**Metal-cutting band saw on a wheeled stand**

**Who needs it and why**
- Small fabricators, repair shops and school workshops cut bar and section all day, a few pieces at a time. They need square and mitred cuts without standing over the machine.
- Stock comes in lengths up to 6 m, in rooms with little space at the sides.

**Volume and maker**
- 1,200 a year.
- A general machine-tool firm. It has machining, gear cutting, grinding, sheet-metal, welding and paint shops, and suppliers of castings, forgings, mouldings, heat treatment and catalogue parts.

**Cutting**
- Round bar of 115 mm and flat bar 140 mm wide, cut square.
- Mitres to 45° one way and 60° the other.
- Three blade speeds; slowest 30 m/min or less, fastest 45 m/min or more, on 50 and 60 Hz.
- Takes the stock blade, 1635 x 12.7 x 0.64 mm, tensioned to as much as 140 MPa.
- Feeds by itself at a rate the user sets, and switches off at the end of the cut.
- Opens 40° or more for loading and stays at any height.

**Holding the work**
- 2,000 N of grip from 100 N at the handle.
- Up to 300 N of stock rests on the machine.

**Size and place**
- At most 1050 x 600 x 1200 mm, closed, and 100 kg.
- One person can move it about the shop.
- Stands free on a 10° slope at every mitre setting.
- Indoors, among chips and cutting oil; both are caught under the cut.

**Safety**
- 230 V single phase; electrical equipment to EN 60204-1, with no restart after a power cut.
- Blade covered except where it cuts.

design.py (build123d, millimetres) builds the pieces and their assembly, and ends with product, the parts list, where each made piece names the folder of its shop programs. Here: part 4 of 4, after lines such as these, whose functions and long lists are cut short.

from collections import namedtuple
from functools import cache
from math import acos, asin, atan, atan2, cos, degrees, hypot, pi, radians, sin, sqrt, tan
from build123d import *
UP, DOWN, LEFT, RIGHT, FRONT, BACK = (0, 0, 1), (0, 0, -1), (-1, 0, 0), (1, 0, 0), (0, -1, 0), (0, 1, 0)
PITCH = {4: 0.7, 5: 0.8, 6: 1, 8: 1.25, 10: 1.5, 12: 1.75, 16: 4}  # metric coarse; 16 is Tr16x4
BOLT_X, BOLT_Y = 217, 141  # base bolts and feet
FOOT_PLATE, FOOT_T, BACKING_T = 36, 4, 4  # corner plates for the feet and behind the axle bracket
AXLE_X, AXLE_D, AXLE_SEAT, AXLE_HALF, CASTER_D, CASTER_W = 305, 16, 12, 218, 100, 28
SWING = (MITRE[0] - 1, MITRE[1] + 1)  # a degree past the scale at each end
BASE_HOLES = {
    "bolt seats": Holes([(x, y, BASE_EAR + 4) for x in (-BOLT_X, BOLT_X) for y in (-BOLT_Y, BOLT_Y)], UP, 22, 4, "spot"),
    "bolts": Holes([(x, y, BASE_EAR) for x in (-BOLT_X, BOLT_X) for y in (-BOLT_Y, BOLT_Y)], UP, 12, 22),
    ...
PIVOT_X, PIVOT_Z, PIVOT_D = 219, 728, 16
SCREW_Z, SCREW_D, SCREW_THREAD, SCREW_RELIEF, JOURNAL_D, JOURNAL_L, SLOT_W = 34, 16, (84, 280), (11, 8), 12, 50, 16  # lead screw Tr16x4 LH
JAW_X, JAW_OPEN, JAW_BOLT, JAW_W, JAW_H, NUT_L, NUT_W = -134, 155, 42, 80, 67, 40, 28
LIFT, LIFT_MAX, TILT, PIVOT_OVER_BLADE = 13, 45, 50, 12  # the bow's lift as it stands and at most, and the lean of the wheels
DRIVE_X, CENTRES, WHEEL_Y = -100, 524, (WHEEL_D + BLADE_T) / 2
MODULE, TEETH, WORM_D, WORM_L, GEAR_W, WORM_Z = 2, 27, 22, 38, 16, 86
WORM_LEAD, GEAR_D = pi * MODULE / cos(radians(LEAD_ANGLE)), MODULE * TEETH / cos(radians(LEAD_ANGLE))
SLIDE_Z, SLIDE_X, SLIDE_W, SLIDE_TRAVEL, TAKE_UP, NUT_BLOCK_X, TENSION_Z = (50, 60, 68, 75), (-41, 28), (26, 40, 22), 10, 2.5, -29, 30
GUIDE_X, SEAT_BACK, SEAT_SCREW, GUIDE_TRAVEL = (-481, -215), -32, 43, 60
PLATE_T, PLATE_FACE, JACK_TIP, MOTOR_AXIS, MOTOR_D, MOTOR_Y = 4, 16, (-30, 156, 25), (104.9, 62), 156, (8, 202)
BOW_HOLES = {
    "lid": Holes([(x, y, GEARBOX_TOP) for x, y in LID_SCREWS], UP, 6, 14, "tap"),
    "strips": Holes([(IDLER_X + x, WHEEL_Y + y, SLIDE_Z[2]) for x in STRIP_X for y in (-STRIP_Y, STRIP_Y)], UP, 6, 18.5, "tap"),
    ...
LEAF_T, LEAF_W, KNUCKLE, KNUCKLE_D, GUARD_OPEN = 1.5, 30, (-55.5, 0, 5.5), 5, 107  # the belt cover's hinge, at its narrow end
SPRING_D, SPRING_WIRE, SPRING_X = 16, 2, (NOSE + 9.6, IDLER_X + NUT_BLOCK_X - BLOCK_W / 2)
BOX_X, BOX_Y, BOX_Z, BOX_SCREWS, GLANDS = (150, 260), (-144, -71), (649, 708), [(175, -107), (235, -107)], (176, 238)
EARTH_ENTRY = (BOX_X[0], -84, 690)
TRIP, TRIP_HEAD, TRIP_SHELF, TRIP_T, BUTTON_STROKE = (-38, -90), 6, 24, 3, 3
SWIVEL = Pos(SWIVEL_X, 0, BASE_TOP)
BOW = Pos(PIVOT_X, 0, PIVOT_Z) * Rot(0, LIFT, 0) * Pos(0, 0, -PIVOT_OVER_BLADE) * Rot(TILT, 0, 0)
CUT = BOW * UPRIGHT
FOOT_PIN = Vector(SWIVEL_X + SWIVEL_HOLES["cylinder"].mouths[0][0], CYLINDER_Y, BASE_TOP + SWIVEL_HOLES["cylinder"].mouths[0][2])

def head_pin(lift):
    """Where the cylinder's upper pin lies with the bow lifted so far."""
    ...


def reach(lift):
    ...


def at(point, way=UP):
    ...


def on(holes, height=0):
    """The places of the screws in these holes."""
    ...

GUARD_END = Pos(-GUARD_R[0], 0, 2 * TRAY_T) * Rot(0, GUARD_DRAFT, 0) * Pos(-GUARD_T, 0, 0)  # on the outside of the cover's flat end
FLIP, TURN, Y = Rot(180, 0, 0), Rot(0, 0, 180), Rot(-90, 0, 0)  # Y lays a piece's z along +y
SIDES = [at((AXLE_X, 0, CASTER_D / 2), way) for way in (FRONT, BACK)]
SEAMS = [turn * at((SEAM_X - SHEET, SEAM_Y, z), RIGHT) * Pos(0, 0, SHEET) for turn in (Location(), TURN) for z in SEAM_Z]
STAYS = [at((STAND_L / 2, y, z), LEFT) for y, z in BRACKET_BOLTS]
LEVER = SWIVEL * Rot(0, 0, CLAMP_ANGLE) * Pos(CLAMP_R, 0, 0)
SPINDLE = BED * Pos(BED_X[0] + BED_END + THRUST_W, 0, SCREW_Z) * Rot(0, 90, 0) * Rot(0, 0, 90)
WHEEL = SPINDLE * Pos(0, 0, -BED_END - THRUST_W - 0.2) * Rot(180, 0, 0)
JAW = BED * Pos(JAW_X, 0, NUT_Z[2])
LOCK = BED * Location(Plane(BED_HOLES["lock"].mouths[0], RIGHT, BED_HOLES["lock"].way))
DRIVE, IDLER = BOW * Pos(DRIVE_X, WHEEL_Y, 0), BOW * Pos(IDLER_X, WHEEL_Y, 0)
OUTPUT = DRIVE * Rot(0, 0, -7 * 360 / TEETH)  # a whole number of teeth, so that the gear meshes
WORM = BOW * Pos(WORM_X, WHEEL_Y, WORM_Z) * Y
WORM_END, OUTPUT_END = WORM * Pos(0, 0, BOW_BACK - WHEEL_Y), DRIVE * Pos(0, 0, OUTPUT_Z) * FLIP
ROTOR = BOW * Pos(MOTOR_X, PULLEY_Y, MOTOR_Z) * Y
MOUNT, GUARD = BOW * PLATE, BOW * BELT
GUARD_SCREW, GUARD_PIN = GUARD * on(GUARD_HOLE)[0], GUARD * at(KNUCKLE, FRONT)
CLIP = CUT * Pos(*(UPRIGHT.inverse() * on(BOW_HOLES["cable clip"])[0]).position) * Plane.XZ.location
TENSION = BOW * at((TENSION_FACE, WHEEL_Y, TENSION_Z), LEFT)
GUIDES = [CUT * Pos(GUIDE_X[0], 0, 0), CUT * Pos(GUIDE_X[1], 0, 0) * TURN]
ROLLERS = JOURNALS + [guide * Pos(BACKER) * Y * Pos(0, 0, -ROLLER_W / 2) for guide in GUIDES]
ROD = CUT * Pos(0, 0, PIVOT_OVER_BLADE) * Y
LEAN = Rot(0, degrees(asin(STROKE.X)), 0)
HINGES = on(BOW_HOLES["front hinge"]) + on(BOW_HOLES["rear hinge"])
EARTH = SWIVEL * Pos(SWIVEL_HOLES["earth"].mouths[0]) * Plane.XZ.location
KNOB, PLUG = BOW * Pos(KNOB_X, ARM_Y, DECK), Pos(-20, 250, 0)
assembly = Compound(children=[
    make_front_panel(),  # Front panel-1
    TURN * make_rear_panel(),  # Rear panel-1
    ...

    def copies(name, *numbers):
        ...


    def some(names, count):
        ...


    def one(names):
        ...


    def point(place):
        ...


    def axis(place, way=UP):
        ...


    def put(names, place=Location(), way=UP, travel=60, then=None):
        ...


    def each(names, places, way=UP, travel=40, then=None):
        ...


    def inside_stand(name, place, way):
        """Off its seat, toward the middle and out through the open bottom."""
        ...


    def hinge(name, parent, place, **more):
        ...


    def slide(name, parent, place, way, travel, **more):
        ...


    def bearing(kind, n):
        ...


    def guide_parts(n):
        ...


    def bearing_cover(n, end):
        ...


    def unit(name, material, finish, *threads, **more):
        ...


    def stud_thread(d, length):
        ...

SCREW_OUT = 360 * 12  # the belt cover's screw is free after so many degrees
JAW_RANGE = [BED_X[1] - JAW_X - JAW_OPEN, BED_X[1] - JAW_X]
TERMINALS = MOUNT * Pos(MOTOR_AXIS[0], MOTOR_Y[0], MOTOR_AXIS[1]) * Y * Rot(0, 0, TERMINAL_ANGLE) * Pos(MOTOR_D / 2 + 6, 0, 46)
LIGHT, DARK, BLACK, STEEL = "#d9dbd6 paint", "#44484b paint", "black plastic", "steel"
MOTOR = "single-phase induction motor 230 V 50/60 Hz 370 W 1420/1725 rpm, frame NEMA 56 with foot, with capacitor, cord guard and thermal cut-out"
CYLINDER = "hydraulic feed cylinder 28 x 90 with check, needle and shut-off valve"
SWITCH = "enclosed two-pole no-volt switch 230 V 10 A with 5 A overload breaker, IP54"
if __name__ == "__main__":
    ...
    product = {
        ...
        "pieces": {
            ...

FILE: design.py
            "Motor key": unit("square key 3/16 x 1 3/8 inch", "steel C45", STEEL),
            "Idler washer": unit("washer ISO 7093 M6", STEEL, "zinc steel"),
            "Blade": unit("band saw blade 1635 x 12.7 x 0.64, 14 teeth an inch, hardened", "spring steel", "blackened steel", flexible=True),
            "V-belt": unit("V-belt Z 10 x 6, datum length 682", "rubber", "black rubber"),
            "Motor": unit(MOTOR, STEEL, "#3a3d40 paint", grams=8500),
            "Motor shaft": unit(MOTOR, STEEL, STEEL),
            "Cylinder barrel": unit(CYLINDER, STEEL, "#2e3032 paint"),
            "Piston rod": unit(CYLINDER, STEEL, "chrome"),
            "Lower cylinder pin": unit("shoulder screw ISO 7379 10x50 M8", STEEL, "zinc steel", stud_thread(8, 13)),
            "Upper cylinder pin": unit("shoulder screw ISO 7379 10x30 M8", STEEL, "zinc steel", stud_thread(8, 13)),
            "Switch box": unit(SWITCH, "ABS V0", BLACK, *[(False, 16, 1.5, (x, BOX_Y[0], BOX_Z[0] + 22), (x, BOX_Y[0] + 12, BOX_Z[0] + 22)) for x in GLANDS],
                               *[(False, 5, 0.8, (*p, BOX_Z[0]), (*p, BOX_Z[0] + 10)) for p in BOX_SCREWS], grams=280),
            "Earth washer": unit("toothed washer DIN 6797 A 5.3", "spring steel", "zinc steel"),
            "Earth lug": unit("ring terminal M5 for 1.5 mm2", "copper", "tin"),
            "Plug": unit("earthed mains plug 250 V 16 A on its cord", "PVC", BLACK, grams=60),
            "Off button": unit(SWITCH, "ABS V0", "#c0281e plastic", grams=10),
        },
        "bodies": {
            "stand": one("Front panel"),
            "near wheel": copies("Floor wheel", 1),
            "far wheel": copies("Floor wheel", 2),
            "handwheel": one("Lead screw, Thrust washer, Handwheel, Handwheel screw"),
            "jaw": one("Vise nut, Moving jaw, Moving jaw bolt") + ["Jaw washer-4"],
            "length stop": one("Length stop, Length stop screw"),
            "lock": one("Lock plate"),
            "mitre": one("Swivel, Clamp washer, Pointer, Pointer screw, Stop nut, Stop screw, Lower cylinder pin, Switch bracket, Switch box, Earth washer, Earth lug, Earth screw")
            + some("Switch bracket screw with thread lock, Switch screw, Cable gland", 2),
            "clamp": one("Clamp bolt"),
            "lever": one("Clamp lever"),
            "off": one("Off button"),
            "barrel": one("Cylinder barrel"),
            "piston": one("Piston rod"),
            "lift": one("Bow, Lock washer, Lock screw, Pivot arm, Pivot rod, Pivot screw, Worm circlip, Gasket, Gearbox lid, Tension washer, Tension spring, Guide bolt, Deflector, Blade, "
                        "Blade cover, V-belt, Belt tray, Tray leaf, Clinch nut, Cable clip, Cable clip screw, Cylinder bracket, Upper cylinder pin, Trip bracket, "
                        "Trip bracket screw with thread lock, Trip screw, Trip nut")
            + some("Arm washer, Arm bolt, Oil seal, Bearing cover, Lid screw with thread lock, Slide strip, Deflector screw, Hinge washer, Hinge bolt, Hinge nut, Tray screw with thread lock, Bracket screw", 2)
            + some("Blade cover washer, Blade cover screw, Cover knob, Tray rivet", 2) + some("Bearing outer ring, Strip screw with thread lock", 4) + some("Cover screw", 6) + guide_parts(2),
            "belt cover": one("Belt cover, Cover leaf") + some("Cover rivet", 2),
            "belt cover screw": one("Belt cover screw, Belt cover washer"),
            "motor swing": one("Motor plate, Belt nut, Belt screw lock nut, Motor") + some("Motor bolt, Motor nut", 4),
            "belt screw": one("Belt screw"),
            "motor": one("Motor shaft, Motor key, Motor pulley, Motor pulley screw"),
            "worm": one("Worm shaft, Worm spacer, Worm pulley, Worm pulley screw") + copies("Bearing inner ring", 3, 4),
            "drive": one("Output shaft, Worm wheel, Gear key, Bush, Drive wheel, Key, Drive clip") + some("Bearing inner ring, Gear circlip", 2),
            "tension": one("Tension knob"),
            "slide": one("Tension slide, Idler shaft, Nut block, Tracking screw, Idler washer, Idler screw with thread lock") + some("Slide washer, Slide bolt", 2) + copies("Bearing inner ring", 5, 6),
            "idler": one("Idler wheel") + copies("Bearing outer ring", 5, 6),
            "guide": guide_parts(1) + one("Idler guard") + some("Idler guard screw with thread lock", 2),
            "guide knob": one("Guide knob"),
            **{f"roller {n}": copies("Roller outer ring", n) for n in range(1, 7)},
        },
        "joins": [
            ["Axle-1", "Axle bracket-1", "weld"], ["Apron-1", "Axle bracket-1", "weld"], *[[plate, "Rear panel-1", "weld"] for plate in some("Foot plate", 2)],  # MIG fillets
            *[[piece, "Chip pan-1", "weld"] for piece in some("Can lug", 2)],  # MIG fillets too
            ["Belt nut-1", "Motor plate-1", "weld"], *[[f"Foot weld nut-{n}", f"Foot plate-{n}", "weld"] for n in (1, 2)],  # projection welds
            *[[f"Base nut-{n}", "Rear panel-1" if n < 3 else "Front panel-1", "weld"] for n in range(1, 5)],
            *[[f"Bearing outer ring-{n}", "Idler wheel-1", "press"] for n in (5, 6)],  # those in the bow are a push fit H7, shut in
            *[[f"Bearing inner ring-{n}", "Output shaft-1" if n < 3 else "Worm shaft-1", "press"] for n in range(1, 5)],
            *[[seal, "Bow-1", "press"] for seal in some("Oil seal", 2)],
            ["Clinch nut-1", "Belt tray-1", "press"],
            *[[f"Roller pin-{n}", f"Guide seat-{n}", "press"] for n in (1, 2)],
        ],
        "joints": [
            hinge("near wheel", "stand", SIDES[0] * Pos(0, 0, AXLE_HALF + CASTER_W / 2)),
            hinge("far wheel", "stand", SIDES[1] * Pos(0, 0, AXLE_HALF + CASTER_W / 2)),
            hinge("handwheel", "stand", SPINDLE, range=[360 * s / PITCH[SCREW_D] for s in JAW_RANGE], holds_by=one("Lead screw, Vise nut")),
            slide("jaw", "stand", JAW, RIGHT, JAW_RANGE),
            {**slide("length stop", "stand", LENGTH_STOP, DOWN, {"slide": [-18, 184], "turn": [0, 180]}, comes_out=True, holds_by=one("Length stop screw, Stop rod")), "type": "turn-slide"},
            hinge("lock", "stand", LOCK, holds_by=one("Lock plate, Vise bed")),
            # The bow is raised to swivel. For cuts left of square the vise is moved to the base's front holes, and the lever is reset to point forward
            hinge("mitre", "stand", SWIVEL, range=SWING, after={"lever": 60, "lift": 12}, holds_by=one("Swivel, Base")),
            slide("clamp", "mitre", LEVER, UP, [-PITCH[10] / 6, 0]),
            # Lever, knobs and belt screw have the ranges of their use; each can be screwed right off
            {**hinge("lever", "clamp", LEVER, range=[0, 60]), "type": "screw", "pitch": PITCH[10]},
            # The cylinder's shut-off valve holds the bow. Set square, and with the upper pin out, it swings on to stand upright against the swivel
            hinge("lift", "mitre", ROD, range=[-LIFT, LIFT_MAX - LIFT], holds_by=one("Piston rod, Cylinder barrel")),
            hinge("barrel", "mitre", Pos(FOOT_PIN) * Y),
            slide("piston", "barrel", Pos(head_pin(LIFT)) * LEAN, UP, [reach(a) - reach(LIFT) for a in (0, LIFT_MAX)]),
            slide("off", "mitre", Pos(PIVOT_X + TRIP[0], TRIP[1], BOX_Z[1]), UP, [-4, 0]),
            hinge("motor swing", "lift", MOUNT * Y, range=[-11, 5], holds_by=one("Motor plate, Bow")),
            {**hinge("belt screw", "motor swing", MOUNT * at(JACK_TIP, RIGHT), range=[360 * s / PITCH[8] for s in (-2.2, 4.4)]), "type": "screw", "pitch": PITCH[8]},
            {**hinge("belt cover screw", "lift", GUARD_SCREW, range=[0, SCREW_OUT], comes_out=True), "type": "screw", "pitch": PITCH[4]},
            hinge("belt cover", "lift", GUARD_PIN, range=[0, GUARD_OPEN], after={"belt cover screw": SCREW_OUT}, holds_by="hand"),
            hinge("motor", "motor swing", ROTOR),
            hinge("worm", "lift", WORM),
            hinge("drive", "lift", DRIVE),
            slide("slide", "lift", IDLER * Pos(0, 0, SLIDE_Z[1]), LEFT, [-SLIDE_TRAVEL, TAKE_UP]),
            {**hinge("tension", "slide", TENSION, range=[360 * s / PITCH[10] for s in (-TAKE_UP, SLIDE_TRAVEL)]), "type": "screw", "pitch": PITCH[10]},
            hinge("idler", "slide", IDLER),
            slide("guide", "lift", KNOB, RIGHT, [0, GUIDE_TRAVEL], after={"guide knob": 180}, holds_by=one("Guide arm, Bow")),
            {**hinge("guide knob", "guide", KNOB, range=[0, 180]), "type": "screw", "pitch": PITCH[10]},
            *[hinge(f"roller {n}", "guide" if n % 2 else "lift", place) for n, place in enumerate(ROLLERS, 1)],
        ],
        "stops": [
            {"joint": "lift", "at": -LIFT, "between": one("Bow, Stop screw")},
            {"joint": "lift", "at": LIFT_MAX - LIFT, "between": one("Piston rod, Cylinder barrel")},
            *[{"joint": "mitre", "at": a, "between": one("Clamp bolt, Base")} for a in SWING],
            {"joint": "belt cover", "at": GUARD_OPEN, "between": one("Belt cover, Bow")},
            {"joint": "jaw", "at": JAW_RANGE[0], "between": one("Vise nut, Vise bed")},
            {"joint": "jaw", "at": JAW_RANGE[1], "between": one("Moving jaw, Fixed jaw")},
        ],
        "loops": [{"between": ["piston", "lift"], "at": list(head_pin(LIFT)), "axis": BACK}],
        "couples": [
            {"follows": "jaw", "drive": "handwheel", "ratio": PITCH[SCREW_D] / 360, "left": True, "between": one("Vise nut, Lead screw")},
            {"follows": "worm", "drive": "motor", "between": one("Worm pulley, Motor pulley"), "belt": "V-belt-1"},
            {"follows": "drive", "drive": "worm", "ratio": 1 / TEETH, "between": one("Worm wheel, Worm shaft")},
            {"follows": "idler", "drive": "drive", "between": one("Idler wheel, Drive wheel"), "belt": "Blade-1"},
        ],
        "followers": [
            {"joint": "off", "between": one("Off button, Trip screw"), "toward": 1},
            {"joint": "slide", "between": one("Tension knob, Tension washer"), "toward": -1},
            {"joint": "motor swing", "between": one("Belt screw, Bow"), "toward": -1},
            {"joint": "clamp", "between": one("Clamp lever, Clamp washer"), "toward": -1},
        ],
        "springs": [{"copy": "Tension spring-1", "from": ["lift", point(BOW * Pos(SPRING_X[0], WHEEL_Y, TENSION_Z))], "to": ["slide", point(BOW * Pos(SPRING_X[1], WHEEL_Y, TENSION_Z))]}],
        "cables": [  # motor cable and mains cord have three cores of 1 mm2: live, neutral, and earth to the motor's frame
            {"d": 8, "finish": "black rubber", "through": [
                *[["mitre", (GLANDS[1], BOX_Y[0] + y, BOX_Z[0] + 22), FRONT] for y in (12, -25)], ["mitre", (292, -200, 612), RIGHT], ["mitre", (305, -110, 672), UP],
                ["lift", point(CLIP * Pos(14, 0, 5)), axis(CUT)], ["lift", (300, -95, 764), (1, -0.8, 0.1)], ["lift", (392, -150, 768), (1, 0, 0.1)], ["lift", point(TERMINALS), axis(TERMINALS)]]},
            {"d": 8, "finish": "black rubber", "through": [
                *[["mitre", (GLANDS[0], BOX_Y[0] + y, BOX_Z[0] + 22), FRONT] for y in (12, -25)], ["mitre", (215, -186, 628), (1, 0, -0.6)], ["stand", (256, -120, 582), BACK],
                ["stand", (248, 120, 582), BACK], ["stand", (190, 226, 602), (-0.5, 1, 0)], ["stand", (120, 250, 300), DOWN], ["stand", point(PLUG * Pos(60, 0, 18.5)), LEFT]]},
            {"d": 2.8, "finish": "green plastic", "through": [  # earths the swivel
                ["mitre", point(EARTH * Pos(0, 16, 2.6)), UP], *[["mitre", point(Pos(EARTH_ENTRY) * Pos(x, 0, 0)), RIGHT] for x in (-4, 6)]]},
        ],
        "order": [
            # A nut, washer or plate that is listed before its screw is run onto it first, or held until it is in
            {"group": "axle", "steps": [put("Axle bracket"), put("Axle", way=FRONT, travel=500), put("Apron", way=RIGHT)]},
            *[{"group": f"foot plate {n}", "steps": [put(copies("Foot plate", n)), put(copies("Foot weld nut", n))]} for n in (1, 2)],
            {"group": "rear", "steps": [put("Rear panel"), put(some("Base nut", 2), way=DOWN), *[put(f"@foot plate {n}", way=DOWN) for n in (1, 2)]]},
            {"group": "front", "steps": [put("Front panel"), *[{"put": copies("Base nut", n), "path": [(0, 0, -20), (-60, -y, 0), (0, 0, 60)]} for n, y in ((3, -BOLT_Y), (4, BOLT_Y))]]},
            put("@front"), put("@rear", way=LEFT, travel=500),
            put("@axle", way=RIGHT),
            *[inside_stand(name, place * Pos(0, 0, BACKING_T), UP) for name, place in zip(some("Backing plate", 2), STAYS[1::2])],

            *[inside_stand(name, place, way) for names, way in ((some("Stand washer", 10), UP), (some("Stand bolt", 6) + some("Axle bracket bolt", 4), UP), (some("Stand nut", 10), DOWN))
              for name, place in zip(names, SEAMS + STAYS)],
            put(some("Foot nut", 2), way=DOWN, travel=10), put(some("Foot", 2), way=DOWN),
            *[step for names in (some("Wheel washer", 2), some("Floor wheel", 2), copies("Wheel washer", 3, 4)) for step in each(names, SIDES)],
            *each(some("Wheel clip", 2), SIDES, LEFT),
            {"group": "pan", "steps": [put("Chip pan"), put(some("Can lug", 2), way=DOWN)]},
            put("@pan"),
            {"group": "swivel", "steps": [
                put("Swivel"), put("Switch bracket", way=FRONT), put(some("Switch bracket screw with thread lock", 2), way=FRONT),
                put("Switch box, Off button"), put(some("Switch screw", 2), way=DOWN), put(some("Cable gland", 2), way=FRONT),
                *each(one("Earth washer, Earth lug, Earth screw"), [EARTH] * 3)]},
            # The mitre clamp is put together while the base's underside is still open
            {"group": "base", "steps": [
                put("Base"), put("Mitre scale"), put(some("Scale rivet", 3)), *map(put, ("Locating ring", "@swivel", "Swivel washer", "Swivel screw", "Pointer", "Pointer screw")),
                put("Clamp bolt", way=DOWN, travel=130), *map(put, ("Clamp washer", "Clamp lever", "Stop nut", "Stop screw"))]},
            put("@base", travel=100),
            *[put([f"Base {name}-{n}"], travel=45, then=(0, y, 0)) for name in ("washer", "bolt") for n, (_, y, _) in enumerate(BASE_HOLES["bolts"].mouths, 1)],

            # The vise nut can't pass the screw's plain collar: it is run on from the far end, on the bench
            {"group": "lead screw", "steps": [put("Lead screw"), put("Vise nut", way=RIGHT, travel=120), put("Thrust washer, Thrust bearing", way=LEFT)]},
            {"group": "vise", "steps": [
                put("Vise bed"), put("@lead screw", way=RIGHT, travel=45, then=(0, 0, -80)),
                put("Handwheel", way=LEFT), put("Handwheel screw", WHEEL, RIGHT, 12), put("Moving jaw"), put(["Jaw washer-4"]), put("Moving jaw bolt"),
                put("Fixed jaw", way=RIGHT), put(some("Jaw washer", 3), way=RIGHT), put(some("Jaw bolt", 3), way=RIGHT), put("Lock plate", LOCK), put("Lock bolt", LOCK)]},
            put("@vise", travel=120),
            put(some("Bed washer", 2)), put(some("Bed screw", 2)),
            put("Stop rod", way=FRONT), put("Rod screw"), put("Length stop", way=FRONT), put("Length stop screw", LENGTH_STOP, LEFT),
            # Both shafts take their bearings on the bench; the seals follow over a fitting sleeve
            {"group": "output", "steps": [put("Output shaft"), put(bearing("Bearing", 1), BOW, travel=70), put(bearing("Bearing", 2), BOW, DOWN)]},
            {"group": "worm", "steps": [put("Worm shaft"), *[put(names, WORM, travel=130) for names in (bearing("Bearing", 3), "Worm spacer", bearing("Bearing", 4))]]},
            {"group": "idler", "steps": [put("Idler wheel"), *[put(bearing("Bearing", n), BOW, DOWN) for n in (5, 6)]]},
            *[{"group": f"seat {n}", "steps": [  # under the bench press
                put(copies("Guide seat", n)), put(bearing("Roller", n + 4), place, DOWN), put(copies("Roller pin", n), place, FRONT)]} for n, place in enumerate(GUIDES, 1)],
            *[{"group": f"guide {n}", "steps": [
                put(copies("Guide arm", n)), put(f"@seat {n}", place, RIGHT), put(copies("Seat washer", n), place, RIGHT), put(copies("Seat screw", n), place, RIGHT),
                put(copies("Guide stud", n) + copies("Eccentric stud", n), place, DOWN), put(copies("Stud nut", n, n + 2), place),
                *[put(bearing("Roller", k), place, DOWN) for k in (n, n + 2)], put(copies("Roller clip", n, n + 2), place, LEFT, 15),
                *[put("Idler guard", BOW, FRONT), put(some("Idler guard screw with thread lock", 2), BOW, DOWN)] * (n == 1)]} for n, place in enumerate(GUIDES, 1)],
            {"group": "motor", "steps": [
                put("Motor plate"), put("Belt nut", MOUNT, LEFT), put("Belt screw", MOUNT, RIGHT), put("Belt screw lock nut", MOUNT, LEFT), put("Motor, Motor shaft", MOUNT, RIGHT), put(some("Motor bolt", 4), MOUNT, LEFT),
                *[put(copies("Motor nut", n, n + 2), MOUNT, RIGHT, 13.5, axis(MOUNT, (0, 0, z))) for n, z in ((1, -50), (2, 50))]]},
            {"group": "bow", "steps": [
                put("Bow"), *each(one("Lock washer, Lock screw"), [BOW * on(BOW_HOLES["lock"])[0]] * 2),
                put("@output", OUTPUT_END, travel=140), *bearing_cover(1, OUTPUT_END), put("Bush", OUTPUT_END), put("Oil seal", BOW),
                put("Gear circlip", BOW), put("Gear key", OUTPUT, RIGHT, 10, axis(BOW, (0, 0, 50))), put("Worm wheel", BOW), put(["Gear circlip-2"], BOW),
                {**put("@worm", WORM, travel=150), "lead": WORM_LEAD, "at": point(WORM)}, put("Worm circlip", WORM, travel=80), put(["Oil seal-2"], WORM, travel=80), *bearing_cover(2, WORM_END),
                # The gearbox is half filled with gear oil
                put("Gasket", BOW), put("Gearbox lid", BOW), put(some("Lid screw with thread lock", 2), BOW), put("Cylinder bracket", BOW), put(some("Bracket screw", 2), BOW, travel=27),
                put("Tension slide", BOW), put(some("Slide strip", 2), BOW), put(some("Strip screw with thread lock", 4), BOW), put("Idler shaft", BOW, DOWN, 80), put("Nut block", BOW, DOWN, 80),
                put(some("Slide washer", 2), BOW), put(some("Slide bolt", 2), BOW), put("Tracking screw", BOW),
                put("Tension spring", BOW, DOWN), put("Tension washer", TENSION), put("Tension knob", TENSION, travel=110),
                *[put(f"@guide {n}", BOW, DOWN, 90) for n in (1, 2)], put(some("Guide washer", 2), BOW), put("Guide knob, Guide bolt", BOW),
                put("Key", BOW, DOWN), put("Drive wheel", BOW, DOWN), put("Drive clip", BOW, LEFT, 20),
                put("@idler", BOW, DOWN), put("Idler washer", BOW, DOWN), put("Idler screw with thread lock", BOW, DOWN),
                {"put": one("Blade"), "in_place": "wound"}, put("Deflector", CUT), put(some("Deflector screw", 2), CUT, LEFT),
                put("Cable clip", way=FRONT), put("Cable clip screw", way=FRONT),
                put("Trip bracket", way=FRONT), put("Trip bracket screw with thread lock", way=FRONT), put("Trip screw", CUT, DOWN), put("Trip nut", CUT),
                put("Pivot arm", BOW, BACK), put(some("Arm washer", 2), BOW, BACK), put(some("Arm bolt", 2), BOW, BACK)]},
            put("@bow", travel=200),
            put("Pivot rod", way=BACK, travel=230), put("Pivot screw", CUT, RIGHT),
            put("Cylinder barrel, Piston rod", way=FRONT), put("Lower cylinder pin, Upper cylinder pin", way=FRONT),
            put("@motor", MOUNT, RIGHT, 120),
            *[step for name in ("Hinge washer", "Hinge bolt") for step in each(some(name, 2), [BOW * p for p in HINGES])],
            *[{"put": copies("Hinge nut", n), "path": [axis(MOUNT, way) for way in ((0, y, 0), (-6, 0, 0), (0, aside, 0), (0, 0, 160))]} for n, y, aside in ((1, 15, 55), (2, -15, -55))],
            {"group": "tray", "steps": [put("Belt tray"), put("Clinch nut", GUARD_SCREW, DOWN, 10), put("Tray leaf, Cover leaf", GUARD), put(some("Tray rivet", 2), GUARD)]},
            put("@tray", BOW, BACK, 80), put(some("Tray screw with thread lock", 2), BOW, BACK), put("Motor key", BOW, RIGHT, 10),
            put("Motor pulley, Worm pulley", BOW, BACK), put("Motor pulley screw, Worm pulley screw", BOW, RIGHT, 14),
            {"put": one("V-belt"), "in_place": "wound"}, {"put": one("Belt cover"), "path": [axis(GUARD, (0.2, 0, 4)), axis(GUARD, (1.2, 0, 20)), axis(GUARD, (0, 0, 60))]},
            put(some("Cover rivet", 2), GUARD * GUARD_END, LEFT, 15), *each(one("Belt cover washer, Belt cover screw"), [GUARD_SCREW] * 2, travel=15),
            {"put": one("Blade cover"), "path": [axis(BOW, way) for way in ((0, 0, -5), (-20, 0, -20), (0, 0, -15), (-30, 0, 0), (0, 0, -25))]},
            put(some("Blade cover washer", 2), BOW, DOWN, 20), put(some("Blade cover screw, Cover knob", 2), BOW, DOWN, 20),
            put("Oil can", way=DOWN), put(some("Can knob", 2), way=DOWN),
            put("Plug"),
        ],
        "show": [
            {"move": {"lift": 25, "lever": 60}, "seconds": 1},
            {"move": {"mitre": 45, "handwheel": 1440}, "seconds": 1.2},
            {"move": {"lever": 0}, "seconds": 0.3},
            {"move": {"lift": -LIFT, "motor": 14400}, "seconds": 3.5, "steady": True},
        ],
        "carries": [{"on": one("Vise bed"), "newtons": 300}],
        "spec": {
            # Square, it stands on a slope of 14 degrees; swivelled with the cylinder at full stroke, on 6 to 9, so for mitre work it is bolted down by the flange at its foot end
            "volts": 230, "watts": 370, "grams": 90000, "rpm": 1725,
            "work": [{"drive": "handwheel", "by": "hand", "out": "jaw", "travel": JAW_OPEN, "newtons": 2000}],
        },
    }
